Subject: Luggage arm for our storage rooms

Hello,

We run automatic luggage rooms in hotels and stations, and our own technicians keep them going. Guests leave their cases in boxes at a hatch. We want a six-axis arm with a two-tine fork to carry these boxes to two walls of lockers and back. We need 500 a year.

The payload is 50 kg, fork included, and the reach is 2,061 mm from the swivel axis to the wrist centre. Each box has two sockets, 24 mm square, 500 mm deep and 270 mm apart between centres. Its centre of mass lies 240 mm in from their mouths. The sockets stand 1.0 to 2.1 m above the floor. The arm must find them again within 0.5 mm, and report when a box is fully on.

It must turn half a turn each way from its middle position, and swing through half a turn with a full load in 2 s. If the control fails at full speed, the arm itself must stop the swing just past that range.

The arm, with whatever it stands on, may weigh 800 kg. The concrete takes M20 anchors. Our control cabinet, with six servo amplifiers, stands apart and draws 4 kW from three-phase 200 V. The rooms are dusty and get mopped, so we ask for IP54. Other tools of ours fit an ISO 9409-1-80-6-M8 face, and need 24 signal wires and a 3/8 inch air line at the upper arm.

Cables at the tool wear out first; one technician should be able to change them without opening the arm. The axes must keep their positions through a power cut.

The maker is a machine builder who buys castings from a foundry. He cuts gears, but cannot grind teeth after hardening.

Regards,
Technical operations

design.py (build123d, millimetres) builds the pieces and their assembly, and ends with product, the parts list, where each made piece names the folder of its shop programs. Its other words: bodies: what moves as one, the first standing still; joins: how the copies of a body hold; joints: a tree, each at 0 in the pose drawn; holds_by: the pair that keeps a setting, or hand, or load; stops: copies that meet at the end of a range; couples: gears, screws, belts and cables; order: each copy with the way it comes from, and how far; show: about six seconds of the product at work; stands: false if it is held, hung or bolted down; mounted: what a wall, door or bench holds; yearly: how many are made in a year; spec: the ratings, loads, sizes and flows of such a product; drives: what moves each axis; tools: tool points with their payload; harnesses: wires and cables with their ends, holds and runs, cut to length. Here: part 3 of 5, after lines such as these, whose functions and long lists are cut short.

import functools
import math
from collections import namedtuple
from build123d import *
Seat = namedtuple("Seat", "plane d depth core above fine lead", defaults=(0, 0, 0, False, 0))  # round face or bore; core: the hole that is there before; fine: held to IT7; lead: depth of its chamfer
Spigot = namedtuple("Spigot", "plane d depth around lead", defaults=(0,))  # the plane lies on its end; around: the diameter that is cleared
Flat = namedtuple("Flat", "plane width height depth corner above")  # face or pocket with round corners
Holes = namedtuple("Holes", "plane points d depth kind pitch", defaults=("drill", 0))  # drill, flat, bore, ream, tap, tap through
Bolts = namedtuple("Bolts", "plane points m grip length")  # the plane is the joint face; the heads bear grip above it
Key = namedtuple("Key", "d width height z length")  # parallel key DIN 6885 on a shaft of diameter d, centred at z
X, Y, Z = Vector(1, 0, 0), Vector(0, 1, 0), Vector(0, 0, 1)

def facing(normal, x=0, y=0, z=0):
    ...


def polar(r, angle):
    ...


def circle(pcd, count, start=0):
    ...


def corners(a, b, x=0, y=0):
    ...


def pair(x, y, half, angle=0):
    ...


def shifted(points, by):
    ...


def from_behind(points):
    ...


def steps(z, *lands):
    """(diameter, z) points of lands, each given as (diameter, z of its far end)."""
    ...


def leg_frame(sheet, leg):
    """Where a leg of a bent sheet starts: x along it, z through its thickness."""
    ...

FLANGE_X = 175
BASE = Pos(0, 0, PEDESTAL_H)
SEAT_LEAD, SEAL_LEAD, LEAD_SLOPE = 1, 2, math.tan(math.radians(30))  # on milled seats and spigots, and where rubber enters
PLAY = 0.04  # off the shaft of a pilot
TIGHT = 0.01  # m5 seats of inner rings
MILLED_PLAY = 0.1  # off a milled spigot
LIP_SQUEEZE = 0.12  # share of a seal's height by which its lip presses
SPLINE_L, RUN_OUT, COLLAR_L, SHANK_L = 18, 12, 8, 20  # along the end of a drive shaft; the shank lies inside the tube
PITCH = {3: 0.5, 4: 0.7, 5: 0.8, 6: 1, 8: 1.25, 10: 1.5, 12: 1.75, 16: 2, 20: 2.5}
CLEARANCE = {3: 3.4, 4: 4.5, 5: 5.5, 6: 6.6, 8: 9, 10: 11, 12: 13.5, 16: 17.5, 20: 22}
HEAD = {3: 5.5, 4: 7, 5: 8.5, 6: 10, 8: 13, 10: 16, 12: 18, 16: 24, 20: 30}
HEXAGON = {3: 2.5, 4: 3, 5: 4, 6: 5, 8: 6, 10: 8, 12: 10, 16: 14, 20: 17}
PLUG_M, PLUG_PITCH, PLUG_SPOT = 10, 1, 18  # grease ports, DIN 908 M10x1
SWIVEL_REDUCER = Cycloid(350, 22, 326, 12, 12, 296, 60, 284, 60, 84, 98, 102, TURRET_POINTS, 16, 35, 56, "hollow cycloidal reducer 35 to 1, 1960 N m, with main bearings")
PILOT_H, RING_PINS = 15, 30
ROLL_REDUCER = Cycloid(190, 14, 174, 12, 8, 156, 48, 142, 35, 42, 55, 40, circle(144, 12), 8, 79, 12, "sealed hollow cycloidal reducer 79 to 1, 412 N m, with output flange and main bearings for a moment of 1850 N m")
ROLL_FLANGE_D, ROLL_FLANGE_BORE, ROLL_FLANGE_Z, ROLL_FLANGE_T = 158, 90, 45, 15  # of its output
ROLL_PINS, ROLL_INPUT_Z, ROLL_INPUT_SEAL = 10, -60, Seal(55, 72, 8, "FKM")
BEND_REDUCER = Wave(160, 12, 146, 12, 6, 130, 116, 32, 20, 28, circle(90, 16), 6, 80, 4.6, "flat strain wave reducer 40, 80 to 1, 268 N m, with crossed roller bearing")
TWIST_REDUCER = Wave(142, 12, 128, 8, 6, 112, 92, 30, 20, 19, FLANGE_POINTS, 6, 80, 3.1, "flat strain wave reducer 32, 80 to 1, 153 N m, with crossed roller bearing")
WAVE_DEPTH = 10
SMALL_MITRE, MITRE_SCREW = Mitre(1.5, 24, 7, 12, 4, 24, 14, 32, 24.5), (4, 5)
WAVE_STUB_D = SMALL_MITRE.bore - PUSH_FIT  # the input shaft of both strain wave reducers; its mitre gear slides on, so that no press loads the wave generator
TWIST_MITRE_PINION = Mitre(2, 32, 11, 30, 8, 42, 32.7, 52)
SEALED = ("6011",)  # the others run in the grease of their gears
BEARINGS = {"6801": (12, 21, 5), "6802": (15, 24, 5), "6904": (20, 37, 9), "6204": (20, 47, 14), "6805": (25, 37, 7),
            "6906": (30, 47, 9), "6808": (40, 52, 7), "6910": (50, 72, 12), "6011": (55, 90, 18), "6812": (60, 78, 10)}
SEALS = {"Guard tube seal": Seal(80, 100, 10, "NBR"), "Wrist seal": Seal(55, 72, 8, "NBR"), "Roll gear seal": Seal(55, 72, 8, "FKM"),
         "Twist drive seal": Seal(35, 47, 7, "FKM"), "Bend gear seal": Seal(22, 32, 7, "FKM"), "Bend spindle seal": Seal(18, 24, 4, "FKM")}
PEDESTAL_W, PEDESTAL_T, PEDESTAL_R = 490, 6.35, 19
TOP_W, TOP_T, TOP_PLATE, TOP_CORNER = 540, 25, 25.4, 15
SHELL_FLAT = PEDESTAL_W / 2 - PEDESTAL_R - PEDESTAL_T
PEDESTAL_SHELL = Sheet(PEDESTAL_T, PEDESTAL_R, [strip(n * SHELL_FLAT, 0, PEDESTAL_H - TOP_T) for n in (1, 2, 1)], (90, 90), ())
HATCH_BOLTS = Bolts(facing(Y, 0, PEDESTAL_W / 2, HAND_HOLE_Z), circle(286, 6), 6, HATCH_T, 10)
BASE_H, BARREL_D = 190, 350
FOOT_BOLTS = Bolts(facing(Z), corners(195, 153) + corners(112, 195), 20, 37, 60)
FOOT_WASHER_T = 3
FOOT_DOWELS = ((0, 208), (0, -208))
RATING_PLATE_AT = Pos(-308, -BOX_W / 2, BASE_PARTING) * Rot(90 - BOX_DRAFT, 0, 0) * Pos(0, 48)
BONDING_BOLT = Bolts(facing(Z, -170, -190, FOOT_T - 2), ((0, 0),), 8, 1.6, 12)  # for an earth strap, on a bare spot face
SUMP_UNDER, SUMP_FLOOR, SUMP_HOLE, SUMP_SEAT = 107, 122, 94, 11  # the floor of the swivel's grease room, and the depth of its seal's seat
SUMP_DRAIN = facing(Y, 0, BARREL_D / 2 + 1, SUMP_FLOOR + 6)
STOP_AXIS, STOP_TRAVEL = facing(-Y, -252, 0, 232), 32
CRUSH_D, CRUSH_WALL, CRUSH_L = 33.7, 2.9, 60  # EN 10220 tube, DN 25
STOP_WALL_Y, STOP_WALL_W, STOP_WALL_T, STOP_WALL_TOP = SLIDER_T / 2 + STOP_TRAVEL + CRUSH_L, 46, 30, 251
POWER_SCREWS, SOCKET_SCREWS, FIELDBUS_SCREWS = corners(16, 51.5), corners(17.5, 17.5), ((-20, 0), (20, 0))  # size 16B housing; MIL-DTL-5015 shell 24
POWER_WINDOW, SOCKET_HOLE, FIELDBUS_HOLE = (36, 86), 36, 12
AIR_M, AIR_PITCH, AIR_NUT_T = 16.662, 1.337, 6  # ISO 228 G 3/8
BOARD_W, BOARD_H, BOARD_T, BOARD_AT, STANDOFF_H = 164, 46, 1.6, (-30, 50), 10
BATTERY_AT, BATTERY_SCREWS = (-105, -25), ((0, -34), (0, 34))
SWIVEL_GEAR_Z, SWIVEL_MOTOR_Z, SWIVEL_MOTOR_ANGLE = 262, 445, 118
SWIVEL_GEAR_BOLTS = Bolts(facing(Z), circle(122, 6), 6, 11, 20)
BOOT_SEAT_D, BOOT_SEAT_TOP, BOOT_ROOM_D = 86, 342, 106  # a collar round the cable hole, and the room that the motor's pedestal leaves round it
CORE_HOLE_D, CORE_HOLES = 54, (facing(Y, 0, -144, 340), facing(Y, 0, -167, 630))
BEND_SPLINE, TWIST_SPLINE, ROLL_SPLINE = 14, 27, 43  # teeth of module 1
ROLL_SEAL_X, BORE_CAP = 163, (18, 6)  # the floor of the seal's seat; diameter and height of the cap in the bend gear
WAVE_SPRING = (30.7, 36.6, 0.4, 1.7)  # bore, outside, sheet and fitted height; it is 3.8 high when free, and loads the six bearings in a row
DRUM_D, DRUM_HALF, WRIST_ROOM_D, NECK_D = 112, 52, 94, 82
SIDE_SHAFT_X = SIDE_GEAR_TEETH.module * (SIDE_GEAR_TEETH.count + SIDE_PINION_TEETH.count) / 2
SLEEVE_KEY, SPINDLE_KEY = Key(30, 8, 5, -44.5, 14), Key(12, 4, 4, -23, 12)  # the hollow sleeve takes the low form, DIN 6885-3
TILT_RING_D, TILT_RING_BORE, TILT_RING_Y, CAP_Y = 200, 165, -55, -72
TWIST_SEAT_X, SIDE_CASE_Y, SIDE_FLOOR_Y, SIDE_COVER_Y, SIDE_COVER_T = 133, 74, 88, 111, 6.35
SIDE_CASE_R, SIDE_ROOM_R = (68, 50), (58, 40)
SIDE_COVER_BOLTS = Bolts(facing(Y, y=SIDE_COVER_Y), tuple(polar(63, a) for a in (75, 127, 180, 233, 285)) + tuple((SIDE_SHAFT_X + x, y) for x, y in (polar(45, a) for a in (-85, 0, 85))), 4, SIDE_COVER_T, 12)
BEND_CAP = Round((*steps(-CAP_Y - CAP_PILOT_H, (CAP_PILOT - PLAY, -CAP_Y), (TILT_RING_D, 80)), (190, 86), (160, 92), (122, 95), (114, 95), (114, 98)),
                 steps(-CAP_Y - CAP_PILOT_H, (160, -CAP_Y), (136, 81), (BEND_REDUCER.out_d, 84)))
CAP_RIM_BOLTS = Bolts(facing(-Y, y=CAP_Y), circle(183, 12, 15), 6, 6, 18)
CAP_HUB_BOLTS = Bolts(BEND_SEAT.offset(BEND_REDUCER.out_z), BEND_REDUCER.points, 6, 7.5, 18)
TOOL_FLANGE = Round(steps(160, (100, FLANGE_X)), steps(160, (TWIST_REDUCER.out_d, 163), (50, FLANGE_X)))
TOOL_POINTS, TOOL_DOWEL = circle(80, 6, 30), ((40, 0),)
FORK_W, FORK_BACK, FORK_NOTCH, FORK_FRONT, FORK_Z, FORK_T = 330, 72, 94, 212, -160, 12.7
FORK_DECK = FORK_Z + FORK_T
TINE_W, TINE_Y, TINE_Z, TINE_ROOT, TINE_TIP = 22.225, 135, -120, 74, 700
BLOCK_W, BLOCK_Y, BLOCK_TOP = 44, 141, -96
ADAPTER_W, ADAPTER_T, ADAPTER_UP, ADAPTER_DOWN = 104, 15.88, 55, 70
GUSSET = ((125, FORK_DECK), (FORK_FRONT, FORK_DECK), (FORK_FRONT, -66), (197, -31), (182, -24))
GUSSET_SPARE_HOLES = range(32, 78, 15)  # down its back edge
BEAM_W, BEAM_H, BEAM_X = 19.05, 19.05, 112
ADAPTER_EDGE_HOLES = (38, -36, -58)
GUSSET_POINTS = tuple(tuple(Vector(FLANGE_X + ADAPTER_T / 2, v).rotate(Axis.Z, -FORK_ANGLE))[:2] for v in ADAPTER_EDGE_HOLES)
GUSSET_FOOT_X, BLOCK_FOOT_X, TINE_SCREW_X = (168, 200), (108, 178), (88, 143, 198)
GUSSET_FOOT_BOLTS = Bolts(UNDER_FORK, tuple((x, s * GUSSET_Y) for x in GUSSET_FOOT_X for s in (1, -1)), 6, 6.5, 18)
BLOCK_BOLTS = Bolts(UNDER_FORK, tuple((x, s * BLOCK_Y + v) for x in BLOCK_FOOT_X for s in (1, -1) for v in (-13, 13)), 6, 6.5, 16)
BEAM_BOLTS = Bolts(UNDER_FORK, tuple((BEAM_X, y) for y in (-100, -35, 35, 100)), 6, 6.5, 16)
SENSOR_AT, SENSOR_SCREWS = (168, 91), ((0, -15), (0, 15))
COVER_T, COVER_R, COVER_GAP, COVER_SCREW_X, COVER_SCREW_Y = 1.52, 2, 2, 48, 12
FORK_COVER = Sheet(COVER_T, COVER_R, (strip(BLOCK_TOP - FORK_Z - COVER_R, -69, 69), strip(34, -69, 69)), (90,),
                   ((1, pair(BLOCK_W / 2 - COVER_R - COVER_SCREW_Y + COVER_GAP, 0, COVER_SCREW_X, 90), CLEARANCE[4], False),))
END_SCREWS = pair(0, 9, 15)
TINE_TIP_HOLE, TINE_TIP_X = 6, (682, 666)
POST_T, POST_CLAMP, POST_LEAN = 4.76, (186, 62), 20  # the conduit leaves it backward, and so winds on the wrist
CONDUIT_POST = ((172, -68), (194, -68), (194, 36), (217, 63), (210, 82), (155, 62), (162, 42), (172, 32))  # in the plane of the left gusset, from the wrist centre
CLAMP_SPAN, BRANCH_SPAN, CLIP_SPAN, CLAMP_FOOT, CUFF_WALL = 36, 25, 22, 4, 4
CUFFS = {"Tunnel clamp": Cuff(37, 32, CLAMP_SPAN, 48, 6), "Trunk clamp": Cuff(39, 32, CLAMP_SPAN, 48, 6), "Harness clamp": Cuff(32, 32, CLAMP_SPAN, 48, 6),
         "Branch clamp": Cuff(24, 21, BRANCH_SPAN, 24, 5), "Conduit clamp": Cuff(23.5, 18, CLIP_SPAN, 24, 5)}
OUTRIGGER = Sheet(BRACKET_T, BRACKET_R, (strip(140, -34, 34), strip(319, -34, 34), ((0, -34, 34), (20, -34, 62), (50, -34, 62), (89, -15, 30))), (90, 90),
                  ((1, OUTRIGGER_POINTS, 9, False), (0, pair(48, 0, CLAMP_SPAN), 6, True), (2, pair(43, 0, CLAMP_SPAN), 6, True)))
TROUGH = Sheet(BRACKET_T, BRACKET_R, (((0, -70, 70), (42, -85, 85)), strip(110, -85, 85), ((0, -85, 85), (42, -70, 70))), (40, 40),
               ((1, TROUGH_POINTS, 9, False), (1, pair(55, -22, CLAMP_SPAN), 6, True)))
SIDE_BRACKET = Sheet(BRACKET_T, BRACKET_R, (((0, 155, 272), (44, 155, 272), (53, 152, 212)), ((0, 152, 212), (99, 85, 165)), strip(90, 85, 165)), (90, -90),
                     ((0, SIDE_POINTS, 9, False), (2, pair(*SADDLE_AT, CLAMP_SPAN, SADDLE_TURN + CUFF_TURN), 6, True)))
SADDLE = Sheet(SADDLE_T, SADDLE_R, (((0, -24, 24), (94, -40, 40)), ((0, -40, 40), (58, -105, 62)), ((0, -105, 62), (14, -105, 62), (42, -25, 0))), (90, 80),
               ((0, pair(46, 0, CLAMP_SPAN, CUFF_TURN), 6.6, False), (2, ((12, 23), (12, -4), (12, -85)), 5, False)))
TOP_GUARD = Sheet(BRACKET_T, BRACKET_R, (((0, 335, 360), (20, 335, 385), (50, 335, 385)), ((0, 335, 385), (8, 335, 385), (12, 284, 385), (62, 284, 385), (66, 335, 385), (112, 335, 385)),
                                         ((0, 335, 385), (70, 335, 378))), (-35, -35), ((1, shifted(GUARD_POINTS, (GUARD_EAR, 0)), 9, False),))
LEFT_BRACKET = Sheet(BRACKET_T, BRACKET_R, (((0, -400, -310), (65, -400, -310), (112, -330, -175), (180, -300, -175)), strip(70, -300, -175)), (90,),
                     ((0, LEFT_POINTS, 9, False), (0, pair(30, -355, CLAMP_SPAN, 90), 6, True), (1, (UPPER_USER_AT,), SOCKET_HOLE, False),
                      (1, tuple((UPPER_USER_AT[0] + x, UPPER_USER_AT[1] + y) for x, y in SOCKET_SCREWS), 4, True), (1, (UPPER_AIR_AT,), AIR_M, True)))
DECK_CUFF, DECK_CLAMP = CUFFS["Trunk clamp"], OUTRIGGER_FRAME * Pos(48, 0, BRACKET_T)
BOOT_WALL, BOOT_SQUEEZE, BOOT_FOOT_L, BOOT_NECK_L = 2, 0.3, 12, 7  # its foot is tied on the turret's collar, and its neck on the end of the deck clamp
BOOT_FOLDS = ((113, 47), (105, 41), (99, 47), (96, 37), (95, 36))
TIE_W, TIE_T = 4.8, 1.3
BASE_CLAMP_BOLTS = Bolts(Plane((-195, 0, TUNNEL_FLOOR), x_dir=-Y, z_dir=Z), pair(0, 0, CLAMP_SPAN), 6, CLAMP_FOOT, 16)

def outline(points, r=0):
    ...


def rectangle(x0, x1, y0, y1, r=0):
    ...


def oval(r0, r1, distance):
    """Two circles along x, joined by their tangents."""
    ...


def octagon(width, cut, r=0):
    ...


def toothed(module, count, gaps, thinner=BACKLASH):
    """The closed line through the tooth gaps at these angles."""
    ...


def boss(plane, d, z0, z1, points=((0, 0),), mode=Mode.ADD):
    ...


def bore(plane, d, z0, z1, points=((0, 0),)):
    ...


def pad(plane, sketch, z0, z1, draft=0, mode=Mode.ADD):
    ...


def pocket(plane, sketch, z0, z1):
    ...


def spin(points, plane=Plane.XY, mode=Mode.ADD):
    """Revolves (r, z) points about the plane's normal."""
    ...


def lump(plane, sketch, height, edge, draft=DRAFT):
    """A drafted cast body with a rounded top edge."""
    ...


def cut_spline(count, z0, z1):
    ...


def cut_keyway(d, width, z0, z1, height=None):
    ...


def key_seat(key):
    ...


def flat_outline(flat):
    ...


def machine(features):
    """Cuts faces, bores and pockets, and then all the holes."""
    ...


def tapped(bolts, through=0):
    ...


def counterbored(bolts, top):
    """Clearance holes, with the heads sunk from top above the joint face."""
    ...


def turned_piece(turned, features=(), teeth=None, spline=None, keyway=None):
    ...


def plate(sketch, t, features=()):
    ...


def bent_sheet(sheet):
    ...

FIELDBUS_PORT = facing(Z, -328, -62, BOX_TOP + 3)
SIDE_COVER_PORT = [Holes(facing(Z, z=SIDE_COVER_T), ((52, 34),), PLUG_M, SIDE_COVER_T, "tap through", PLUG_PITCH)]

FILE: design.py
def side_cover_blank():
    return plate(oval(*SIDE_CASE_R, SIDE_SHAFT_X), SIDE_COVER_T, [Holes(facing(Z, z=SIDE_COVER_T), SIDE_COVER_BOLTS.points, CLEARANCE[4], SIDE_COVER_T)])


def make_side_cover():
    with BuildPart() as part:
        add(side_cover_blank())
        machine(SIDE_COVER_PORT)
    return part.part


BEND_CAP_HOLES = counterbored(CAP_RIM_BOLTS._replace(plane=facing(Z, z=-CAP_Y)), 18) + counterbored(CAP_HUB_BOLTS._replace(plane=facing(Z, z=DRUM_HALF + BEND_REDUCER.out_z)), 14)
FLANGE_BOLTS = Bolts(facing(Z, z=TWIST_SEAT_X + TWIST_REDUCER.out_z), TWIST_REDUCER.points, TWIST_REDUCER.out_m, 5.5, 16)
TOOL_FACE, FLANGE_T = facing(Z, z=FLANGE_X), FLANGE_X - TWIST_SEAT_X - TWIST_REDUCER.out_z
TOOL_FLANGE_HOLES = [*counterbored(FLANGE_BOLTS, FLANGE_T), Holes(TOOL_FACE, TOOL_POINTS, 8, FLANGE_T, "tap through"), Holes(TOOL_FACE, TOOL_DOWEL, 8, FLANGE_T, "ream")]


def make_bend_cap():
    return turned_piece(BEND_CAP, BEND_CAP_HOLES)


def make_tool_flange():
    return turned_piece(TOOL_FLANGE, TOOL_FLANGE_HOLES)


# ================================================================ fork
ADAPTER_FACE = facing(Z, z=ADAPTER_T)
ADAPTER_HOLES = [Holes(ADAPTER_FACE, TOOL_POINTS, CLEARANCE[8], ADAPTER_T), Holes(ADAPTER_FACE, TOOL_DOWEL, 8, ADAPTER_T, "ream"), Seat(ADAPTER_FACE, 36, ADAPTER_T + 11)]
ADAPTER_EDGES = [Holes(facing(X * s, s * ADAPTER_W / 2, 0, ADAPTER_T / 2), tuple((v, 0) for v in ADAPTER_EDGE_HOLES), 8, 15, "tap") for s in (1, -1)]
ADAPTER_PILOT = Spigot(facing(-Z, z=-4), 50 - MILLED_PLAY, 4, 180, SEAT_LEAD)


def adapter_outline():
    return rectangle(-ADAPTER_W / 2, ADAPTER_W / 2, -ADAPTER_DOWN, ADAPTER_UP, 2)


def make_fork_adapter():
    with BuildPart() as part:
        pad(Plane.XY, adapter_outline(), -ADAPTER_PILOT.depth, ADAPTER_T)
        machine([ADAPTER_PILOT, *ADAPTER_HOLES, *ADAPTER_EDGES])
    return part.part


GUSSET_HOLES = [Holes(facing(Z, z=FORK_T), GUSSET_POINTS, CLEARANCE[8], FORK_T)]
GUSSET_FOOT = [Holes(facing(-Y, 0, FORK_DECK, FORK_T / 2), tuple((x, 0) for x in GUSSET_FOOT_X), 6, 14, "tap")]
GUSSET_BACK_LINE = (Vector(GUSSET[0]) - Vector(GUSSET[-1])).normalized()
GUSSET_BACK = [Holes(Plane((*GUSSET[-1], FORK_T / 2), x_dir=GUSSET_BACK_LINE, z_dir=GUSSET_BACK_LINE.cross(Z)), tuple((v, 0) for v in GUSSET_SPARE_HOLES), 5, 8, "tap")]


def make_fork_gusset():
    return plate(outline(GUSSET, 2), FORK_T, GUSSET_HOLES + GUSSET_FOOT + GUSSET_BACK)


FORK_FLOOR_HOLES = [*counterbored(BEAM_BOLTS._replace(plane=facing(-Z, z=FORK_T), points=GUSSET_FOOT_BOLTS.points + BLOCK_BOLTS.points + BEAM_BOLTS.points), FORK_T),
                    Holes(facing(-Z), from_behind(shifted(SENSOR_SCREWS, SENSOR_AT)), 4, FORK_T, "tap through")]


def fork_floor_outline():
    half = [(FORK_FRONT, FORK_W / 2 - 2), (FORK_BACK, FORK_W / 2 - 2), (FORK_BACK, 110), (FORK_NOTCH, 80)]
    return outline(half + [(x, -y) for x, y in half[::-1]], 2)


def make_fork_floor():
    return plate(fork_floor_outline(), FORK_T, FORK_FLOOR_HOLES)


BLOCK_L, BLOCK_H, TINE_BED = FORK_FRONT - TINE_ROOT, BLOCK_TOP - FORK_DECK, TINE_Z - TINE_W / 2 - FORK_DECK
BLOCK_X = (FORK_FRONT + TINE_ROOT) / 2
TINE_BOLTS = Bolts(facing(Z, -BLOCK_X, TINE_Y - BLOCK_Y, TINE_BED), tuple((x, 0) for x in TINE_SCREW_X), 8, TINE_W, 35)
COVER_BOLTS = Bolts(facing(Z, z=BLOCK_H), pair(0, COVER_SCREW_Y, COVER_SCREW_X), 4, COVER_T, 10)
TINE_BLOCK_TOP = [Flat(facing(Z, 0, TINE_Y - BLOCK_Y, BLOCK_H), BLOCK_L + 30, TINE_W + 0.1, BLOCK_H - TINE_BED, 8, 0), tapped(TINE_BOLTS, TINE_BED), tapped(COVER_BOLTS)]
TINE_BLOCK_UNDER = [tapped(BLOCK_BOLTS._replace(plane=facing(-Z, -BLOCK_X), points=tuple((x, v) for x in BLOCK_FOOT_X for v in (-13, 13))))]
BLOCK_ENDS = {s: Plane((s * BLOCK_L / 2, 0, 0), x_dir=Y * s, z_dir=X * s) for s in (1, -1)}
TINE_BLOCK_ENDS = [tapped(COVER_BOLTS._replace(plane=end, points=END_SCREWS)) for end in BLOCK_ENDS.values()]


def tine_block_outline():
    return outline(corners(BLOCK_L / 2, BLOCK_W / 2), 2)


def make_tine_block():
    return plate(tine_block_outline(), BLOCK_H, TINE_BLOCK_TOP + TINE_BLOCK_UNDER + TINE_BLOCK_ENDS)


TINE_HOLES = [Holes(facing(Z, z=TINE_W / 2), TINE_BOLTS.points, CLEARANCE[8], TINE_W),
              *[Holes(facing(side).offset(TINE_W / 2), ((x, 0),), TINE_TIP_HOLE, TINE_W) for side, x in zip((Y, Z), TINE_TIP_X)]]
TINE_NOSE = 20  # degrees; the nose leads the tine into its socket


def make_tine():
    half, rake = TINE_W / 2, TINE_W / 2 * math.tan(math.radians(TINE_NOSE))
    with BuildPart() as part:
        pad(facing(-Y), outline(((TINE_ROOT, -half), (TINE_TIP + rake, -half), (TINE_TIP - rake, half), (TINE_ROOT, half))), -half, half)
        machine(TINE_HOLES)
    return part.part


BEAM_HALF = BLOCK_Y - BLOCK_W / 2 - 0.5
BEAM_HOLES = [tapped(BEAM_BOLTS._replace(plane=facing(-Z, -BEAM_X, 0, -BEAM_H / 2)))]


def make_fork_beam():
    with BuildPart() as part:
        Box(BEAM_W, 2 * BEAM_HALF, BEAM_H)
        machine(BEAM_HOLES)
    return part.part


def make_fork_cover():
    return bent_sheet(FORK_COVER)


def make_fork_end_plate():
    return plate(rectangle(-BLOCK_W / 2, BLOCK_W / 2, 0.5, BLOCK_H, 2), COVER_T, [Holes(facing(Z, z=COVER_T), END_SCREWS, CLEARANCE[4], COVER_T)])


POST_THREADS = [Holes(facing(Z, z=POST_T), pair(*POST_CLAMP, CLIP_SPAN, POST_LEAN), 5, POST_T, "tap through")]


def conduit_post_blank():
    return plate(outline(CONDUIT_POST, 4), POST_T, [Holes(facing(Z, z=POST_T), tuple((FLANGE_X + ADAPTER_T / 2, v) for v in ADAPTER_EDGE_HOLES), CLEARANCE[8], POST_T)])


def make_conduit_post():
    with BuildPart() as part:
        add(conduit_post_blank())
        machine(POST_THREADS)
    return part.part


# ================================================================ harness brackets
def make_outrigger():
    return bent_sheet(OUTRIGGER)


# Each end of the boot: where its land begins, the diameter that it grips, and its length
BOOT_ENDS = ((facing(-Z, z=BOOT_SEAT_TOP), BOOT_SEAT_D, BOOT_FOOT_L),
             (Plane((DECK_CLAMP * Pos(0, DECK_CUFF.length / 2, DECK_CUFF.height)).position, x_dir=Z, z_dir=-X), DECK_CUFF.bore + 2 * CUFF_WALL, BOOT_NECK_L))


def boot_rings(beyond=0):
    """Plane and inner radius of each fold, from the foot round a quarter turn to the neck."""
    (foot, foot_d, _), (neck, neck_d, _) = BOOT_ENDS
    foot_r, neck_r = foot_d / 2 - BOOT_SQUEEZE, neck_d / 2 - BOOT_SQUEEZE
    rings = [(Plane.XY.offset(foot.origin.Z - down), foot_r) for down in (BOOT_FOOT_L + beyond, 0)]
    for k, (bend, r) in enumerate(BOOT_FOLDS, 1):
        cos, sin = polar(1, 90 * k / (len(BOOT_FOLDS) + 1))
        rings.append((Plane(foot.origin + (neck.origin.X + bend * cos, neck.origin.Y * sin, bend * sin), x_dir=(cos, 0, sin), z_dir=(-sin, 0, cos)), r))
    return [*rings, (neck, neck_r), (neck.offset(BOOT_NECK_L + beyond), neck_r)]


def boot_form(wall, beyond=0):
    with BuildPart() as part:
        loft([Face(Wire.make_circle(r + wall, plane)) for plane, r in boot_rings(beyond)], ruled=True)
    return part.part


def make_harness_boot():
    with BuildPart() as part:
        add(boot_form(BOOT_WALL))
        add(boot_form(0, 1), mode=Mode.SUBTRACT)
    return part.part


def make_harness_trough():
    return bent_sheet(TROUGH)


def make_side_bracket():
    return bent_sheet(SIDE_BRACKET)


def make_harness_saddle():
    return bent_sheet(SADDLE)


def make_top_guard():
    return bent_sheet(TOP_GUARD)


def make_left_bracket():
    return bent_sheet(LEFT_BRACKET)


# ================================================================ standard parts
def hexagon(across):
    return outline(circle(across / math.cos(math.pi / 6), 6))


@functools.cache
def make_cap_screw(m, length):
    with BuildPart() as part:
        spin(((0, -length), (m / 2 - 0.4, -length), (m / 2, 0.4 - length), (m / 2, 0), (HEAD[m] / 2, 0), (HEAD[m] / 2, 0.9 * m), (HEAD[m] / 2 - 0.1 * m, m), (0, m)))
        pocket(Plane.XY, hexagon(HEXAGON[m]), 0.45 * m, m)
    return part.part


def make_hexagon_bolt(m, length):
    with BuildPart() as part:
        extrude(hexagon(HEAD[m]), round(0.65 * m))
        boss(Plane.XY, m, -length, 0)
    return part.part


def make_set_screw(m, length):
    with BuildPart() as part:
        spin(((0, -length), (0.38 * m, -length), (m / 2, 0.12 * m - length), (m / 2, 0), (0, 0)))
        pocket(Plane.XY, hexagon(m / 2), -m / 2, 0)
    return part.part


def make_circlip(groove, d, t):
    with BuildPart() as part:
        boss(Plane.XY, d, 0, t)
        bore(Plane.XY, groove, 0, t)
        pocket(Plane.XY, rectangle(-d, 0, -1.5, 1.5), 0, t)
        bore(Plane.XY, 2, 0, t, pair(-(groove + d) / 4 + 0.5, 0, 4, 90))
    return part.part


def make_ring(hole, d, height):
    with BuildPart() as part:
        boss(Plane.XY, d, 0, height)
        if hole:
            bore(Plane.XY, hole, 0, height)
    return part.part


def make_key(key):
    with BuildPart() as part:
        extrude(flat_outline(key_seat(key)), key.height)
    return part.part


def make_plug(m, length, collar, height):
    with BuildPart() as part:
        spin(((0, -length), (m / 2, -length), (m / 2, 0), (collar / 2, 0), (collar / 2, height), (0, height)))
        pocket(Plane.XY, hexagon(m / 2), height - m / 2, height)
    return part.part


def make_core_cap():
    r = CORE_HOLE_D / 2
    barbs = [point for z in (-9, -6, -3) for point in ((r - 0.5, z), (r + 0.6, z + 2), (r - 0.5, z + 2))]
    with BuildPart() as part:
        spin(((0, 0), (r - 4, 0), (r - 4, -9), *barbs, (r - 0.5, 0), (r + 5, 0), (r + 4, 2), (0, 3)))
    return part.part


def seal_section(shaft, d, z, width):
    r, h = shaft / 2, (d - shaft) / 2
    return [(r + a * h, z + b * width) for a, b in ((1, 0), (1, 1), (0.75, 1), (0.75, 0.3), (0.35, 0.3), (0.35, 0.95), (0, 0.75), (0, 0.65), (0.2, 0))]


def make_lip_seal(shaft, d, z, width):
    with BuildPart() as part:
        spin(seal_section(shaft - LIP_SQUEEZE * (d - shaft), d + 0.3, z, width))
    return part.part


def make_shaft_seal(size):
    return make_lip_seal(size.shaft, size.d, 0, size.width)


def make_bore_cap():
    d, height = BORE_CAP
    with BuildPart() as part:
        boss(Plane.XY, d + 0.6, 0, height)
        bore(Plane.XY, d - 2.4, 0, height - 1.5)
    return part.part


def make_wave_spring():
    hole, d, t, height = WAVE_SPRING
    crest = (height - t) / 2
    rims = [Edge.make_spline([(*polar(rim / 2, a), crest + polar(crest, 3 * a)[0]) for a in range(0, 360, 10)], periodic=True) for rim in (hole, d)]
    with BuildPart() as part:
        extrude(Face.make_surface_from_curves(*rims), t, dir=Z)
    return part.part


def ball_track(hole, d):
    """Radius of the ball circle and of a ball."""
    return (hole + d) / 4, 0.145 * (d - hole)


def make_bearing_ring(hole, d, width, outer):
    track, ball = ball_track(hole, d)
    with BuildPart() as part:
        add(make_ring(2 * track + 1.2 * ball, d, width) if outer else make_ring(hole, 2 * track - 1.2 * ball, width))
        with Locations((0, 0, width / 2)):
            Torus(track, ball + 0.005, mode=Mode.SUBTRACT)
    return part.part


def make_bearing_cage(hole, d, width):
    track, ball = ball_track(hole, d)
    with BuildPart() as part:
        spin(corners(0.25 * ball, 0.3 * ball, track, width / 2))
        with Locations(Plane.XY.offset(width / 2)), PolarLocations(track, int(1.8 * track / ball)):
            Sphere(ball)
    return part.part


def make_mitre_gear(gear):
    """The apex of the pitch cone is the origin; a tooth gap lies toward +x."""
    m, r, slope = gear.module, gear.module * gear.count / 2, math.sqrt(0.5)
    cone = r / slope
    toe = 1 - gear.face / cone
    tip, root = (r + m * slope, r - m * slope), (r - 1.8 * m * slope, r + 1.8 * m * slope)
    heel = Plane((0, 0, 2 * r), x_dir=(1, 0, -1), z_dir=(1, 0, 1)) * toothed(m, gear.count / slope, [0])
    gap = Solid.make_loft([heel.scale(f, about=(0, 0, 0)) for f in (toe - 0.04, 1.04)], True)
    with BuildPart() as part:
        spin(((gear.bore / 2, gear.front), (root[0] * toe - 1, gear.front), (root[0] * toe, root[1] * toe), (tip[0] * toe, tip[1] * toe), tip, root, (gear.hub / 2, root[1] + 1),
              (gear.hub / 2, gear.back - 4), (gear.bore / 2 + 1.4, gear.back - 4), (gear.bore / 2 + 1.4, gear.back), (gear.bore / 2, gear.back)))
        add([gap.rotate(Axis.Z, 360 * k / gear.count) for k in range(gear.count)], mode=Mode.SUBTRACT)
        cut_keyway(gear.bore, gear.key, 0, gear.back, SLEEVE_KEY.height if gear is TWIST_MITRE_PINION else gear.key)
        if gear.screw_z:
            bore(facing(-X, z=gear.screw_z), MITRE_SCREW[0], 0, gear.hub / 2)
    return part.part


# ================================================================ servomotors: the flange's face is z = 0, the shaft points to +z
def motor_stations(motor):
    """Where the stator housing and the brake housing end, and the diameters of the stator, the rotor and the journals."""
    return -round(0.54 * motor.length), -round(0.82 * motor.length), motor.frame - 32, round(0.42 * motor.frame), motor.shaft + 5


def motor_sockets(motor):
    """Mouths of the power socket and the encoder socket."""
    lead = Vector(motor.lead)
    return Vector(0.6 * motor.frame, 0, -motor.socket) + lead * 30, Vector(0.33 * motor.frame + 8, 0, 18 - motor.length) + lead * 24


def make_motor_case(motor):
    body, brake, stator, _, journal = motor_stations(motor)
    width, mouth, seat, lip = motor.frame - 10, motor_sockets(motor)[0], journal / 2 + 12, journal / 2 + 8
    with BuildPart() as part:
        pad(Plane.XY, octagon(width, 0.16 * width, 6), body, -motor.flange)
        for z in range(body + 8, body + 40, 8):  # cooling grooves
            spin(((width / 2 - 2, z), (width, z), (width, z + 3), (width / 2 - 2, z + 3)), mode=Mode.SUBTRACT)
        add(lump(facing(-Z, z=body), octagon(width - 8, 0.27 * width, 0.2 * width), body - brake, 6))
        bore(Plane.XY, HEAD[motor.m] + 8, brake, -motor.flange, circle(motor.pcd, 4, 45))
        pad(Plane.XY, octagon(motor.frame, 0.11 * motor.frame, 6), -motor.flange, 0)
        boss(Plane.XY, motor.pilot - PLAY, 0, 4)
        bore(Plane.XY, CLEARANCE[motor.m], -motor.flange, 0, circle(motor.pcd, 4, 45))
        add(lump(facing(X, width / 2 - 10, 0, -motor.socket), rectangle(-17, 17, -17, 17, 6), 30 + 0.1 * motor.frame, 4))
        boss(Plane(mouth, z_dir=motor.lead), 25, -28, 0)
        spin(((0, 4), (lip, 4), (lip, -3), (seat, -3), (seat, -15), (lip, -15), (lip, -18), (stator / 2, -18), (stator / 2, body + 9.5), (lip, body + 9.5),
              (lip, body + 8), (seat, body + 8), (seat, body - 4), (lip, body - 4), (lip, body - 6), (stator / 2 - 2, body - 6), (stator / 2 - 2, brake + 6), (8, brake + 6), (8, brake), (0, brake)), mode=Mode.SUBTRACT)
    return part.part


def make_motor_stator(motor):
    body, _, stator, rotor, _ = motor_stations(motor)
    with BuildPart() as part:
        boss(Plane.XY, stator, body + 22, -32)
        boss(Plane.XY, stator - 8, body + 10, -20)  # end windings
        bore(Plane.XY, rotor + 1.5, body, 0)
    return part.part


def make_motor_rotor(motor):
    body, brake, stator, rotor, journal = motor_stations(motor)
    with BuildPart() as part:
        lands = steps(brake - 10, (0.3 * motor.frame, brake - 8), (12, body - 16), (stator - 16, body - 10), (journal, body + 22), (rotor, -32), (journal, motor.shoulder), (motor.shaft - 0.02, motor.reach))
        spin([(d / 2, z) for d, z in lands] + [(0, motor.reach), (0, brake - 10)])  # encoder disc, brake disc, magnets, shaft
        key = Key(motor.shaft, motor.key, motor.key, (motor.shoulder + motor.reach) / 2, 30)
        pad(key_seat(key).plane, flat_outline(key_seat(key)), -0.6 * key.width, 0.4 * key.width)
        bore(Plane.XY, motor.end_m, motor.reach - 26, motor.reach)
    return part.part


def make_motor_bearing(motor):
    journal = motor_stations(motor)[4]
    return make_ring(journal + PLAY, journal + 24, 12)


def make_motor_brake(motor):
    body, brake, stator, _, _ = motor_stations(motor)
    with BuildPart() as part:
        boss(Plane.XY, stator - 4, brake + 6, body - 22)  # coil and springs
        boss(Plane.XY, stator - 12, body - 22, body - 16.3)  # armature plate, released
        bore(Plane.XY, 20, brake, body)
    return part.part


def make_motor_encoder(motor):
    brake, d = motor_stations(motor)[1], 0.66 * motor.frame
    with BuildPart() as part:
        spin(((0, -motor.length), (d / 2 - 2, -motor.length), (d / 2, brake - 4), (d / 2 + 5, brake - 4), (d / 2 + 5, brake), (0, brake)))
        fillet(part.edges().sort_by(Axis.Z)[0], 6)
        boss(Plane.XY, 10, brake - 4, brake, circle(d + 7, 4, 45))
        add([Pos(x, y, brake - 4) * Rot(180, 0, 0) * make_cap_screw(3, 4) for x, y in circle(d + 7, 4, 45)])
        add(lump(facing(X, d / 2 - 8, 0, 18 - motor.length), rectangle(-12, 12, -11, 11, 5), 26, 3))
        boss(Plane(motor_sockets(motor)[1], z_dir=motor.lead), 14, -22, 0)
        bore(Plane.XY, d - 12, 4 - motor.length, brake)
        boss(Plane.XY, 8, 4 - motor.length, brake - 13, circle(d - 28, 3))
        boss(Plane.XY, d - 16, brake - 13, brake - 11.4)  # reader board
    return part.part


# ================================================================ reducers: the case's seat is z = 0, the output looks to +z
def cycloid_stations(unit):
    """The floor and ceiling of the room for the discs, the carrier's radius, and the radius of the pin ring."""
    return 24 - unit.depth, unit.out_z - 36, unit.pilot / 2 - 30, unit.pilot / 2 - 16


def make_cycloid_case(unit):
    low, high, _, ring = cycloid_stations(unit)
    r, top, out = (unit.pilot - PLAY) / 2, unit.out_z - 6, unit.out_d / 2 + 6
    with BuildPart() as part:
        spin(((ring, -unit.depth), (r - 6, -unit.depth), (r - 6, -PILOT_H), (r - 1, -PILOT_H), (r, 1 - PILOT_H), (r, -9), (r - 2.4, -9), (r - 2.4, -5), (r, -5), (r, 0), (unit.od / 2, 0),
              (unit.od / 2, unit.flange), (r + 2, unit.flange), (r + 2, top), (out, top), (out, top - 12), (ring, top - 12)))
        boss(Plane.XY, 8, low, high, circle(2 * ring, RING_PINS))
        bore(Plane.XY, CLEARANCE[unit.m], 0, unit.flange, circle(unit.pcd, unit.count, 180 / unit.count))
    return part.part


def make_cycloid_carrier(unit):
    low, high, r, _ = cycloid_stations(unit)
    with BuildPart() as part:
        boss(Plane.XY, 2 * r, 4 - unit.depth, low)
        boss(Plane.XY, 2 * r, high, unit.out_z - 17)
        boss(Plane.XY, unit.out_d - PLAY, unit.out_z - 17, unit.out_z)
        boss(Plane.XY, 32, low, high, circle(2 * unit.crank, 3, 60))
        bore(Plane.XY, unit.bore, -unit.depth, unit.out_z)
        bore(Plane.XY, 22, -unit.depth, unit.out_z, circle(2 * unit.crank, 3))
        bore(Plane.XY, 2 * unit.crank - unit.sun + 2, unit.out_z - 14, unit.out_z, circle(2 * unit.crank, 3))
        bore(Plane.XY, unit.out_m, unit.out_z - 24, unit.out_z, unit.points)
    return part.part


def make_cycloid_disc(unit):
    low, high, _, ring = cycloid_stations(unit)
    height = (high - low) / 2 - 1
    with BuildPart() as part:
        boss(Plane.XY, 2 * ring - 8.6, 0, height)  # drawn centred, clear of the pins
        bore(Plane.XY, 20, 0, height, circle(2 * ring + 4, RING_PINS - 1))
        bore(Plane.XY, unit.bore + 4, 0, height)
        bore(Plane.XY, 38, 0, height, circle(2 * unit.crank, 3, 60))
        bore(Plane.XY, 34, 0, height, circle(2 * unit.crank, 3))
    return part.part


def make_cycloid_crank(unit):
    low, high, _, _ = cycloid_stations(unit)
    with BuildPart() as part:
        boss(Plane.XY, 22, 4 - unit.depth, unit.out_z - 3)
        boss(Plane.XY, 34, low, high)
        boss(Plane.XY, 2 * unit.crank - unit.sun - 1, unit.out_z - 12, unit.out_z - 3)
    return part.part


def make_cycloid_bearing(unit):
    _, _, r, ring = cycloid_stations(unit)
    return make_ring(2 * r + PLAY, 2 * ring, 10)


def make_cycloid_seal(unit):
    """Its lip faces the grease."""
    return make_lip_seal(unit.out_d - PLAY, unit.out_d + 12, unit.out_z - 7, -9)


def make_cycloid_gasket(unit):
    with BuildPart() as part:
        with Locations((0, 0, -7)):
            Torus(unit.pilot / 2 - 1.2, 1.5)
    return part.part


def make_cycloid_input(unit, motor, face):
    """The input gear, bored for the shaft of a motor whose flange lies at z = face."""
    start, end = face + motor.shoulder, face + motor.reach + 1
    with BuildPart() as part:
        boss(Plane.XY, unit.bore - 3, start, end + 8)
        boss(Plane.XY, unit.sun, end, unit.out_z - 3)
        bore(Plane.XY, motor.shaft, start, end)
        bore(Plane.XY, CLEARANCE[motor.end_m], end, unit.out_z)
        cut_keyway(motor.shaft, motor.key, start, end)
    return part.part


def make_centre_sleeve():
    unit, top = SWIVEL_REDUCER, SWIVEL_GEAR_Z - BASE_H
    with BuildPart() as part:
        lands = steps(-unit.depth, (unit.bore + 8, 3.9 - unit.depth), (unit.bore - PLAY, 44), (unit.sun, unit.out_z + 0.1), (136, top), (92 - PLAY, top + 4))
        spin([(d / 2, z) for d, z in lands] + [(42, top + 4), (42, -unit.depth)])
        bore(Plane.XY, 6, top - 11, top, SWIVEL_GEAR_BOLTS.points)
    return part.part


# The roll reducer has one stage: its hollow input is the crank, and the discs drive pins of the carrier.
def make_roll_case():
    unit, seal = ROLL_REDUCER, ROLL_INPUT_SEAL
    with BuildPart() as part:
        add(make_cycloid_case(unit))
        add(Pos(0, 0, -unit.depth - seal.width) * make_ring(seal.d, unit.pilot - 14, seal.width))
    return part.part

def make_roll_carrier():
    unit = ROLL_REDUCER
    low, high, r, _ = cycloid_stations(unit)
    with BuildPart() as part:
        boss(Plane.XY, 2 * r, 4 - unit.depth, low)
        boss(Plane.XY, 2 * r, high, unit.out_z - 17)
        boss(Plane.XY, unit.out_d - PLAY, unit.out_z - 17, unit.out_z)
        add(Pos(0, 0, ROLL_FLANGE_Z - ROLL_FLANGE_T) * make_ring(ROLL_FLANGE_BORE, ROLL_FLANGE_D - PLAY, ROLL_FLANGE_T))
        boss(Plane.XY, 10, low, high, circle(2 * unit.crank, ROLL_PINS))
        bore(Plane.XY, unit.sun + PLAY, -unit.depth, 8)
        bore(Plane.XY, ROLL_INPUT_SEAL.d, 8, 18)
        bore(Plane.XY, unit.bore, 0, unit.out_z)
        bore(Plane.XY, unit.out_m, ROLL_FLANGE_Z - ROLL_FLANGE_T, ROLL_FLANGE_Z, unit.points)
    return part.part


def make_roll_disc():
    unit = ROLL_REDUCER
    low, high, _, ring = cycloid_stations(unit)
    height = (high - low) / 2 - 1
    with BuildPart() as part:
        boss(Plane.XY, 2 * ring - 8.6, 0, height)  # drawn centred, clear of the pins
        bore(Plane.XY, 12, 0, height, circle(2 * ring, RING_PINS - 1))
        bore(Plane.XY, unit.sun + 7 + PLAY, 0, height)
        bore(Plane.XY, 13, 0, height, circle(2 * unit.crank, ROLL_PINS))
    return part.part


def make_roll_input():
    unit = ROLL_REDUCER
    low, high, _, _ = cycloid_stations(unit)
    floor = ROLL_INPUT_Z + SPLINE_L + RUN_OUT + 1
    with BuildPart() as part:
        boss(Plane.XY, unit.sun, ROLL_INPUT_Z, 17)
        boss(Plane.XY, unit.sun + 7, low + 0.1, high - 0.1)
        bore(Plane.XY, ROLL_SPLINE - 1, ROLL_INPUT_Z, floor)
        bore(Plane.XY, 36, ROLL_INPUT_Z, 17)
        cut_spline(ROLL_SPLINE, ROLL_INPUT_Z, floor)
    return part.part


def make_wave_housing(unit):
    r, out, journal, top = (unit.pilot - PLAY) / 2, unit.out_d / 2, unit.journal / 2 + 0.02, unit.out_z
    with BuildPart() as part:
        spin(((journal, -WAVE_DEPTH), (r - 0.5, -WAVE_DEPTH), (r, 0.5 - WAVE_DEPTH), (r, 0), (unit.od / 2, 0), (unit.od / 2, unit.flange), (r, unit.flange), (r, top - 5), (out, top - 5),
              (out, top - 9), (out + 3, top - 12), (out, top - 15), (out, 10), (r - 14, 10), (r - 14, -4), (journal, -4)))
        bore(Plane.XY, CLEARANCE[unit.m], 0, unit.flange, circle(unit.pcd, unit.count, 180 / unit.count))
    return part.part


def make_wave_output(unit):
    cup, out, top = unit.pilot / 2 - 14.3, (unit.out_d - PLAY) / 2, unit.out_z
    with BuildPart() as part:
        spin(((0, top), (out - 0.5, top), (out, top - 0.5), (out, top - 9), (out + 3, top - 12), (out, top - 15), (out, 11), (cup, 11), (cup, -3), (cup - 1, -3), (cup - 1, 12), (0, 12)))
        bore(Plane.XY, unit.out_m, top - 15, top, unit.points)
    return part.part


def make_wave_input(unit):
    end, seat = -WAVE_DEPTH - unit.stub, SMALL_MITRE.back - SMALL_MITRE.front
    key = SPINDLE_KEY._replace(z=end + seat / 2)
    with BuildPart() as part:
        boss(Plane.XY, unit.pilot - 31.2, -3.9, 8)  # wave generator
        boss(Plane.XY, unit.journal, end + seat, 0)
        boss(Plane.XY, WAVE_STUB_D, end, 0)
        pad(key_seat(key).plane, flat_outline(key_seat(key)), -0.6 * key.width, 0.4 * key.width)
    return part.part


# ================================================================ bought harness parts
def make_clamp(hole, height, span, length, m):
    """A cushioned cuff on a two-hole foot; the cable runs along y."""
    along = facing(-Y, z=height)  # it opens to take the harness, and is drawn shut in one piece
    with BuildPart() as part:
        extrude(outline(corners(span + 7, 0.27 * length), 3), CLAMP_FOOT)
        pad(Plane.XY, outline(corners(0.35 * hole, 0.27 * length)), 0, height)
        boss(along, hole + 2 * CUFF_WALL, -length / 2, length / 2)
        for side in (1, -1):  # the two bands
            boss(along, hole + 11, side * 0.12 * length, side * 0.34 * length)
        bore(along, hole, -length, length)
        bore(Plane.XY, CLEARANCE[m], 0, CLAMP_FOOT, pair(0, 0, span))
    return part.part


def make_boot_tie(seat_d):
    r = seat_d / 2 + BOOT_WALL - BOOT_SQUEEZE - 0.1
    with BuildPart() as part:
        boss(Plane.XY, 2 * (r + TIE_T), -TIE_W / 2, TIE_W / 2)
        pad(Plane.XY, Rot(0, 0, 120) * rectangle(r + 0.5, r + 6, -4, 4, 1), -3.5, 3.5)
        bore(Plane.XY, 2 * r, -TIE_W, TIE_W)
    return part.part


SOCKET_FLANGE, LATCH_AT = 4, (7, 15)


def make_round_socket():
    with BuildPart() as part:
        extrude(outline(corners(22, 22), 4), SOCKET_FLANGE)
        boss(Plane.XY, SOCKET_HOLE - 1, -14, 0)
        boss(Plane.XY, 38.1, 0, 18)
        bore(Plane.XY, CLEARANCE[4], 0, SOCKET_FLANGE, SOCKET_SCREWS)
    return part.part


def make_power_socket():
    with BuildPart() as part:
        extrude(outline(corners(22, 57), 4), SOCKET_FLANGE)
        pad(Plane.XY, outline(corners(POWER_WINDOW[0] / 2 - 1, POWER_WINDOW[1] / 2 - 1), 3), -14, 0)
        pad(Plane.XY, outline(corners(21.5, 46), 4), 0, 24)
        pocket(Plane.XY, outline(corners(17, 40), 3), 12, 24)
        for side in (1, -1):  # latch pins
            spin(((0, 0), (3, 0), (2.4, 0.6), (0, 0.6)), facing(X * side, side * 21.5, *LATCH_AT))
        bore(Plane.XY, CLEARANCE[4], 0, SOCKET_FLANGE, POWER_SCREWS)
    return part.part


HOOD_GLAND = Plane((0, -20, 72), x_dir=X, z_dir=(0, -0.6, 0.8)).offset(38)


def make_power_hood():
    with BuildPart() as part:
        pad(Plane.YZ, outline(((-46, 24), (46, 24), (46, 66), (24, 90), (-24, 90), (-46, 74)), 5), -21.5, 21.5)
        pad(Plane.XY, outline(corners(17, 40), 3), 12, 24)
        pad(HOOD_GLAND, hexagon(36), -26, -8)
        boss(HOOD_GLAND, 34, -8, 0)
        for x in (-24, 21.5):  # locking levers
            pad(Plane.YZ, outline(((-2, 8), (16, 8), (22, 52), (20, 80), (8, 80), (4, 52)), 3), x, x + 2.5)
            bore(Plane.YZ, 6.1, x, x + 2.5, (LATCH_AT,))
    return part.part


def make_fieldbus_cap():
    with BuildPart() as part:
        extrude(outline(corners(27, 19), 4), SOCKET_FLANGE)
        bore(Plane.XY, CLEARANCE[4], 0, SOCKET_FLANGE, FIELDBUS_SCREWS)
    return part.part


def make_air_port():
    with BuildPart() as part:
        extrude(hexagon(22), 16)
        boss(Plane.XY, AIR_M, -18, 0)
        bore(Plane.XY, 15, 4, 16)
        bore(Plane.XY, 6.5, -18, 16)
    return part.part


def make_air_port_nut():
    with BuildPart() as part:
        extrude(hexagon(22), AIR_NUT_T)
        bore(Plane.XY, AIR_M, 0, AIR_NUT_T)
    return part.part


def make_standoff():
    with BuildPart() as part:
        extrude(hexagon(5.5), STANDOFF_H)
        boss(Plane.XY, 3, -4.5, 0)
        bore(Plane.XY, 3, 3, STANDOFF_H)
    return part.part


def make_battery_pack():
    with BuildPart() as part:
        extrude(outline(corners(10, 39), 3), BOARD_T)
        add(lump(Plane.XY, outline(corners(10, 28), 5), 21, 3))
        bore(Plane.XY, CLEARANCE[3], 0, BOARD_T, BATTERY_SCREWS)
    return part.part


def make_box_sensor():
    with BuildPart() as part:
        extrude(outline(corners(10, 20), 2), SOCKET_FLANGE)
        extrude(outline(corners(14, 9), 2), 34)
        boss(facing(X, 14, 0, 20), 12, 0, 1.5)
        boss(Plane.XY, 12, 34, 44)
        bore(Plane.XY, CLEARANCE[4], 0, SOCKET_FLANGE, SENSOR_SCREWS)
    return part.part


# ================================================================ where each copy sits, on which body, and when it goes in
PLACES, BODIES, BOUGHT, JOINS = {}, {"base": []}, {}, []
# Screws that carry the arm are class 12.9; in aluminium they go two diameters deep and take the torque of class 8.8.
# Every screw and plug is set with a sealing thread locker, and the faces between
# pedestal, motors, reducers, castings and gear covers get a liquid gasket; neither is drawn or listed as a join
STEEL, WHITE, BLACK = "bright steel", "white paint", "black paint"


def place(piece, body, *locations):
    """Lists copies of a piece and gives their names."""
    known = PLACES.setdefault(piece, [])
    names = [f"{piece}-{len(known) + k + 1}" for k in range(len(locations))]
    known += locations
    BODIES.setdefault(body, []).extend(names)
    return names


def way(frame, direction=Z):
    return [round(v, 6) for v in (frame * Pos(direction)).position - frame.position]


def spot(frame, *point):
    return [round(v, 4) for v in (frame * Pos(*(point or (0, 0, 0)))).position]


def put(names, frame, direction=Z, travel=60):
    return [{"put": names, "from": way(frame, direction), "travel": travel}]


def fit(piece, body, at, direction=Z, travel=60):
    return put(place(piece, body, at), at, direction, travel)


def group(name, order, frame, direction=Z, travel=100):
    return [{"group": name, "steps": order}, *put(["@" + name], frame, direction, travel)]


def threads(points, m, z0, z1, male=False, pitch=None):
    return [{"male": male, "d": m, "pitch": pitch or PITCH[m], "from": [x, y, z0], "to": [x, y, z1]} for x, y in points]


def buy(piece, name, material, finish, grams, **more):
    BOUGHT[piece] = {"bought": name, "material": material, "finish": finish, "grams": round(grams, 1), **more}
    return piece


SCREW_SIZES = {}


def screw(piece, body, frame, bolts, finish="blackened steel", standard="ISO4762"):
    at = frame * bolts.plane.location
    SCREW_SIZES[piece] = (bolts.m, bolts.length)
    BOUGHT[piece] = {"bought": f"{standard} M{bolts.m}x{bolts.length}", "finish": finish}
    return put(place(piece, body, *[at * Pos(x, y, bolts.grip) for x, y in bolts.points]), at, Z, bolts.length + 2)


def along_tube(piece, body, frame, bolts):
    """Screws that are brought in line beside a tube, and then run in by a straight driver."""
    at, names = frame * bolts.plane.location, screw(piece, body, frame, bolts, WHITE)[0]["put"]
    return [{"put": [name], "path": [way(at, Z * 2 * bolts.length), way(at, Vector(*point))]} for name, point in zip(names, bolts.points)]


def last(piece):
    return f"{piece}-{len(PLACES[piece])}"


def bearing(code, at, housing, shaft, direction=Z, travel=40, cage=None, tight="inner"):
    """housing and shaft: (body, copy) of each ring's seat. One ring is pressed; the other slides."""
    hole, d, width = BEARINGS[code]
    name, grams, rings = f"ball bearing {code}{'-2RS' * (code in SEALED)}, {hole} x {d} x {width}", 0.0043 * (d * d - hole * hole) * width, []
    for ring, share, (body, seat) in (("outer", 0.5, housing), ("inner", 0.35, shaft)):
        rings += place(buy(f"Bearing {code} {ring} ring", name, "bearing steel", "ground steel", share * grams), body, at)
        if ring == tight:
            JOINS.append([rings[-1], seat, "press"])
    return put(rings + place(buy(f"Bearing {code} cage", name, "bearing steel", "ground steel", 0.15 * grams), cage or (shaft if tight == "inner" else housing)[0], at), at, direction, travel)


def seal(piece, at, housing, direction=Z, travel=40):
    shaft, d, width, rubber = SEALS[piece]
    buy(piece, f"lip seal DIN 3760 {shaft} x {d} x {width}, {rubber}", f"rubber {rubber}", "black rubber", 0.00125 * (d * d - shaft * shaft) * width)
    order = fit(piece, housing[0], at, direction, travel)
    JOINS.append([last(piece), housing[1], "press"])
    return order


def key(body, shaft, size):
    piece = buy(f"Key {size.width} mm", f"parallel key DIN 6885 A {size.width} x {size.height} x {size.length}", "steel C45", STEEL, 0.007 * size.width * size.height * size.length)
    return fit(piece, body, shaft * key_seat(size).plane.offset(-key_seat(size).depth).location, Z, 10)


def washers(body, at, m, points=((0, 0),)):
    BOUGHT[f"Washer M{m}"] = {"bought": f"ISO7089 M{m}"}
    return put(place(f"Washer M{m}", body, *[at * Pos(x, y) for x, y in points]), at, Z, 10)


END_WASHERS = {5: (5.3, 25, 2), 6: (6.4, 25, 3)}


def end_screw(piece, body, at, m, length):
    washer = buy(f"End washer M{m}", "large washer %s x %s x %s" % END_WASHERS[m], "mild steel S235", "zinc steel", 6)
    return fit(washer, body, at, Z, 10) + screw(piece, body, at, Bolts(Plane.XY, ((0, 0),), m, END_WASHERS[m][2], length))


def dowels(d, length, body, at, points, seat):
    BOUGHT[f"Dowel {d} mm"] = {"bought": f"ISO2338 {d}x{length}"}
    names = place(f"Dowel {d} mm", body, *[at * Pos(x, y, -length / 2) for x, y in points])
    JOINS.extend([name, seat, "press"] for name in names)
    return put(names, at, Z, length)


def servo(kind, motor, at, body, rotor, rotor_turn=0, bearings=()):
    """The copies of one motor, which comes assembled."""
    part = lambda name, material, finish, share, **more: buy(f"{kind} motor {name}", motor.name, material, finish, 1000 * motor.kg * share, **more)
    names = place(part("case", "aluminium", BLACK, 0.22), body, at) + place(part("stator", "electrical steel and copper", "copper", 0.42), body, at)
    names += place(part("rotor", "steel and magnets", STEEL, 0.19, threads=threads(((0, 0),), motor.end_m, motor.reach, motor.reach - 26)), rotor, at * Rot(0, 0, rotor_turn))
    for z, on in zip((-15, motor_stations(motor)[0] - 4), (*bearings, body, body)):
        names += place(part("bearing", "bearing steel", "ground steel", 0.01), on, at * Pos(0, 0, z))
    return names + place(part("brake", "steel and copper", "zinc steel", 0.12), body, at) + place(part("encoder", "aluminium and FR4", BLACK, 0.03), body, at)


def cycloid(kind, unit, case, carrier, driver):
    """The copies of one cycloidal reducer, which comes assembled; its three members are given as (body, place)."""
    part = lambda name, finish, share, material="alloy steel", **more: buy(f"{kind} reducer {name}", unit.name, material, finish, 1000 * unit.kg * share, **more)
    low, high, _, _ = cycloid_stations(unit)
    sleeve = {"threads": threads(SWIVEL_GEAR_BOLTS.points, 6, SWIVEL_GEAR_Z - BASE_H, SWIVEL_GEAR_Z - BASE_H - 11)} if unit is SWIVEL_REDUCER else {}
    names = place(part("case", WHITE, 0.28), *case) + place(part("carrier", STEEL, 0.33, threads=threads(unit.points, unit.out_m, unit.out_z, unit.out_z - 24)), *carrier)
    names += place(part("disc", "ground steel", 0.125), carrier[0], carrier[1] * Pos(0, 0, low + 0.5), carrier[1] * Pos(0, 0, (low + high) / 2 + 0.5) * Rot(0, 0, 120))
    names += place(part("crank", STEEL, 0.019), carrier[0], *[carrier[1] * Pos(x, y) for x, y in circle(2 * unit.crank, 3)])
    names += place(part("bearing", "ground steel", 0.018), case[0], case[1] * Pos(0, 0, low - 12), case[1] * Pos(0, 0, high + 2))
    names += place(part("seal", "black rubber", 0.001, "rubber NBR"), *case) + place(part("gasket", "black rubber", 0.0002, "rubber NBR"), *case)
    return names + place(part("input", STEEL, 0.058 if sleeve else 0.025, **sleeve), *driver)


def roll_reducer(case, carrier, driver):
    unit = ROLL_REDUCER
    part = lambda name, finish, share, material="alloy steel", **more: buy(f"Roll reducer {name}", unit.name, material, finish, 1000 * unit.kg * share, **more)
    low, high, _, _ = cycloid_stations(unit)
    names = place(part("housing", WHITE, 0.35), *case) + place(part("output", STEEL, 0.37, threads=threads(unit.points, unit.out_m, ROLL_FLANGE_Z, ROLL_FLANGE_Z - ROLL_FLANGE_T)), *carrier)
    names += place(part("disc", "ground steel", 0.05), carrier[0], *[carrier[1] * Pos(0, 0, z + 0.5) for z in (low, (low + high) / 2)])
    names += place(part("bearing", "ground steel", 0.04), case[0], *[case[1] * Pos(0, 0, z) for z in (low - 12, high + 2)])
    names += place(part("seal", "black rubber", 0.003, "rubber NBR"), *case) + place(part("gasket", "black rubber", 0.0004, "rubber NBR"), *case)
    for body, at in ((case[0], case[1] * Pos(0, 0, -unit.depth - ROLL_INPUT_SEAL.width)), (carrier[0], carrier[1] * facing(-Z, z=16).location)):
        names += place(part("input seal", "black rubber", 0.002, "rubber FKM"), body, at)
    return names + place(part("input", STEEL, 0.09), *driver)


def wave(kind, unit, housing, output, driver):
    part = lambda name, finish, share, **more: buy(f"{kind} reducer {name}", unit.name, "alloy steel", finish, 1000 * unit.kg * share, **more)
    return (place(part("housing", WHITE, 0.5), *housing) + place(part("output", STEEL, 0.37, threads=threads(unit.points, unit.out_m, unit.out_z, unit.out_z - 15)), *output)
            + place(part("input", STEEL, 0.13), *driver))


def radial_threads(m, planes, r0, r1):
    return [{"male": False, "d": m, "pitch": PITCH[m], "from": spot(p.location, 0, 0, r1), "to": spot(p.location, 0, 0, r0)} for p in planes]


def set_screw(size, body, at, r):
    """Its tip bears at r along z."""
    piece = "Set screw M%dx%d" % size
    BOUGHT[piece] = {"bought": "ISO4026 M%dx%d" % size}
    return fit(piece, body, at * Pos(0, 0, r + size[1]), Z, size[1] + 2)


def mitre(piece, gear, body, at, pressed_on=None):
    name = f"ground mitre gear, module {gear.module}, {gear.count} teeth, bore {gear.bore} H7 with keyway"
    tapped_hub = {"threads": radial_threads(MITRE_SCREW[0], [facing(-X, z=gear.screw_z)], gear.bore / 2, gear.hub / 2)} if gear.screw_z else {}
    names = place(buy(piece, name, "case-hardened steel", STEEL, 0.006 * (0.55 * (gear.module * gear.count) ** 2 - gear.bore**2) * (gear.back - gear.front), **tapped_hub), body, at)
    if pressed_on:
        JOINS.append([names[0], pressed_on, "press"])  # a light fit that only centres it: the key drives, and a screw, circlip or shoulder keeps it on
    return names


def mitre_screw(body, at, shaft_d=SMALL_MITRE.bore + TIGHT):
    return set_screw(MITRE_SCREW, body, at * facing(-X, z=SMALL_MITRE.screw_z).location, shaft_d / 2)


def grease_plugs(body, frame, ports):
    piece = buy("Grease plug", "screw plug DIN908 M10x1, steel, hexagon socket 5", "mild steel S235", "zinc steel", 7.3, threads=threads(((0, 0),), PLUG_M, 0, -8, True, PLUG_PITCH))
    return [step for port in ports for step in fit(piece, body, frame * port.location, Z, 12)]


CLAMPS = {}


def cuff_only(name, body, at, direction, piece):
    cuff = CUFFS[piece]
    order = fit(buy(piece, f"split cushioned cable clamp {cuff.bore} mm with two-hole foot", "steel", BLACK, 0.07 * cuff.bore * cuff.length), body, at, direction, cuff.length + 10)
    CLAMPS[name] = {"by": last(piece), "at": spot(at, 0, 0, cuff.height), "along": way(at, Y)}
    return order


def clamp(name, body, at, length=10, direction=Z, piece="Harness clamp"):
    cuff = CUFFS[piece]
    return cuff_only(name, body, at, direction, piece) + screw(f"Clamp screw M{cuff.m}x{length}", body, at, Bolts(Plane.XY, pair(0, 0, cuff.span), cuff.m, CLAMP_FOOT, length), "zinc steel")


def socket(piece, name, finish, grams, body, at, points):
    return fit(buy(piece, name, "aluminium", finish, grams), body, at, Z, 30) + screw("Socket screw", body, at, Bolts(Plane.XY, points, 4, SOCKET_FLANGE, 8), "zinc steel")


def air_port(body, at, wall):
    nut = buy("Air port nut", "bulkhead lock nut G 3/8", "brass", "nickel", 9, threads=threads(((0, 0),), AIR_M, 0, AIR_NUT_T, False, AIR_PITCH))
    order = fit(buy("Air port", "bulkhead push-in fitting for 3/8 inch hose, G 3/8", "brass", "nickel", 55, threads=threads(((0, 0),), AIR_M, 0, -18, True, AIR_PITCH)), body, at, Z, 25)
    return order + fit(nut, body, at * Pos(0, 0, -wall - AIR_NUT_T), -Z, 16)


def on_leg(frame, sheet, leg, x, y, turn=0):
    return frame * leg_frame(sheet, leg) * Pos(x, y, sheet.t) * Rot(0, 0, turn)


def mesh_turn(count, toward, other_count, other_turn):
    """How far a gear is turned so that it meshes with another, which lies at the angle toward and is turned by other_turn."""
    return (toward + 180 / count + (toward + 180 - other_turn) * other_count / count) % (360 / count)


# ---------------------------------------------------------------- pedestal and base
SHELL_AT = Plane((SHELL_FLAT, -PEDESTAL_W / 2, 0), x_dir=-X, z_dir=Y).location * leg_frame(PEDESTAL_SHELL, 1).inverse()
ORDER = fit("Pedestal foot", "base", Location())
for piece, half in (("Pedestal shell", Location()), ("Pedestal back", Rot(0, 0, 180))):
    ORDER += put(place(piece, "base", half * SHELL_AT), half, -Y, 300)
    JOINS += [[last(piece), other, "weld"] for other in ("Pedestal foot-1", "Pedestal top-1")]  # MAG fillets
JOINS += [["Pedestal shell-1", "Pedestal back-1", "weld"]]  # butt seams, ground flush
ORDER += fit("Pedestal top", "base", BASE * Pos(0, 0, -TOP_T)) + fit("Pedestal hatch", "base", HATCH_BOLTS.plane.location) + screw("Hatch screw", "base", Location(), HATCH_BOLTS, "zinc steel")
ORDER += dowels(12, 40, "base", BASE, FOOT_DOWELS, "Pedestal top-1") + fit("Base", "base", BASE)
ORDER += washers("base", BASE * Pos(0, 0, FOOT_BOLTS.grip - FOOT_WASHER_T), 20, FOOT_BOLTS.points) + screw("Foot screw", "base", BASE, FOOT_BOLTS)
tunnel = cuff_only("tunnel", "base", BASE * BASE_CLAMP_BOLTS.plane.location, Z, "Tunnel clamp") + screw("Tunnel bolt", "base", BASE, BASE_CLAMP_BOLTS, "zinc steel", "ISO4017")  # for a flat ratchet
ORDER += [{"put": step["put"], "path": [[0, 0, 20], [-240, 0, 0]]} for step in tunnel]
ORDER += fit(buy("Blind plug", "blind plug M20x1.5 with wide head", "brass", "nickel", 70, threads=threads(((0, 0),), 20, 0, -12, True, 1.5)), "base", BASE * FIELDBUS_PORT.location, Z, 15)
ORDER += fit("Rating plate", "base", BASE * RATING_PLATE_AT, Z, 10)
JOINS += [["Rating plate-1", "Base-1", "glue"]]
ORDER += washers("base", BASE * BONDING_BOLT.plane.location, 8) + screw("Bonding bolt", "base", BASE, BONDING_BOLT, "zinc steel", "ISO4017")
DRAIN = buy("Drain plug", "headless screw plug DIN 906 M10x1", "mild steel S235", "zinc steel", 3.5, threads=threads(((0, 0),), PLUG_M, 0, -8, True, PLUG_PITCH))
ORDER += fit(DRAIN, "base", BASE * SUMP_DRAIN.location, Z, 15) + seal("Guard tube seal", BASE * Pos(0, 0, SUMP_FLOOR - SUMP_SEAT), ("base", "Base-1"), Z, 100)
STOP_AT = BASE * STOP_AXIS.location
stop = fit("Stop rod", "base", STOP_AT) + fit("Stop slider", "stop slider", BASE * Pos(STOP_AXIS.origin), -Y, 150)
for side in (-1, 1):
    stop += fit("Crush tube", "base", STOP_AT * facing(Z * side, z=side * (STOP_WALL_Y - CRUSH_L)).location, Z, 80)
    JOINS += [[last("Crush tube"), "Stop rod-1", "glue"]]  # retaining compound, so that it stays against its wall
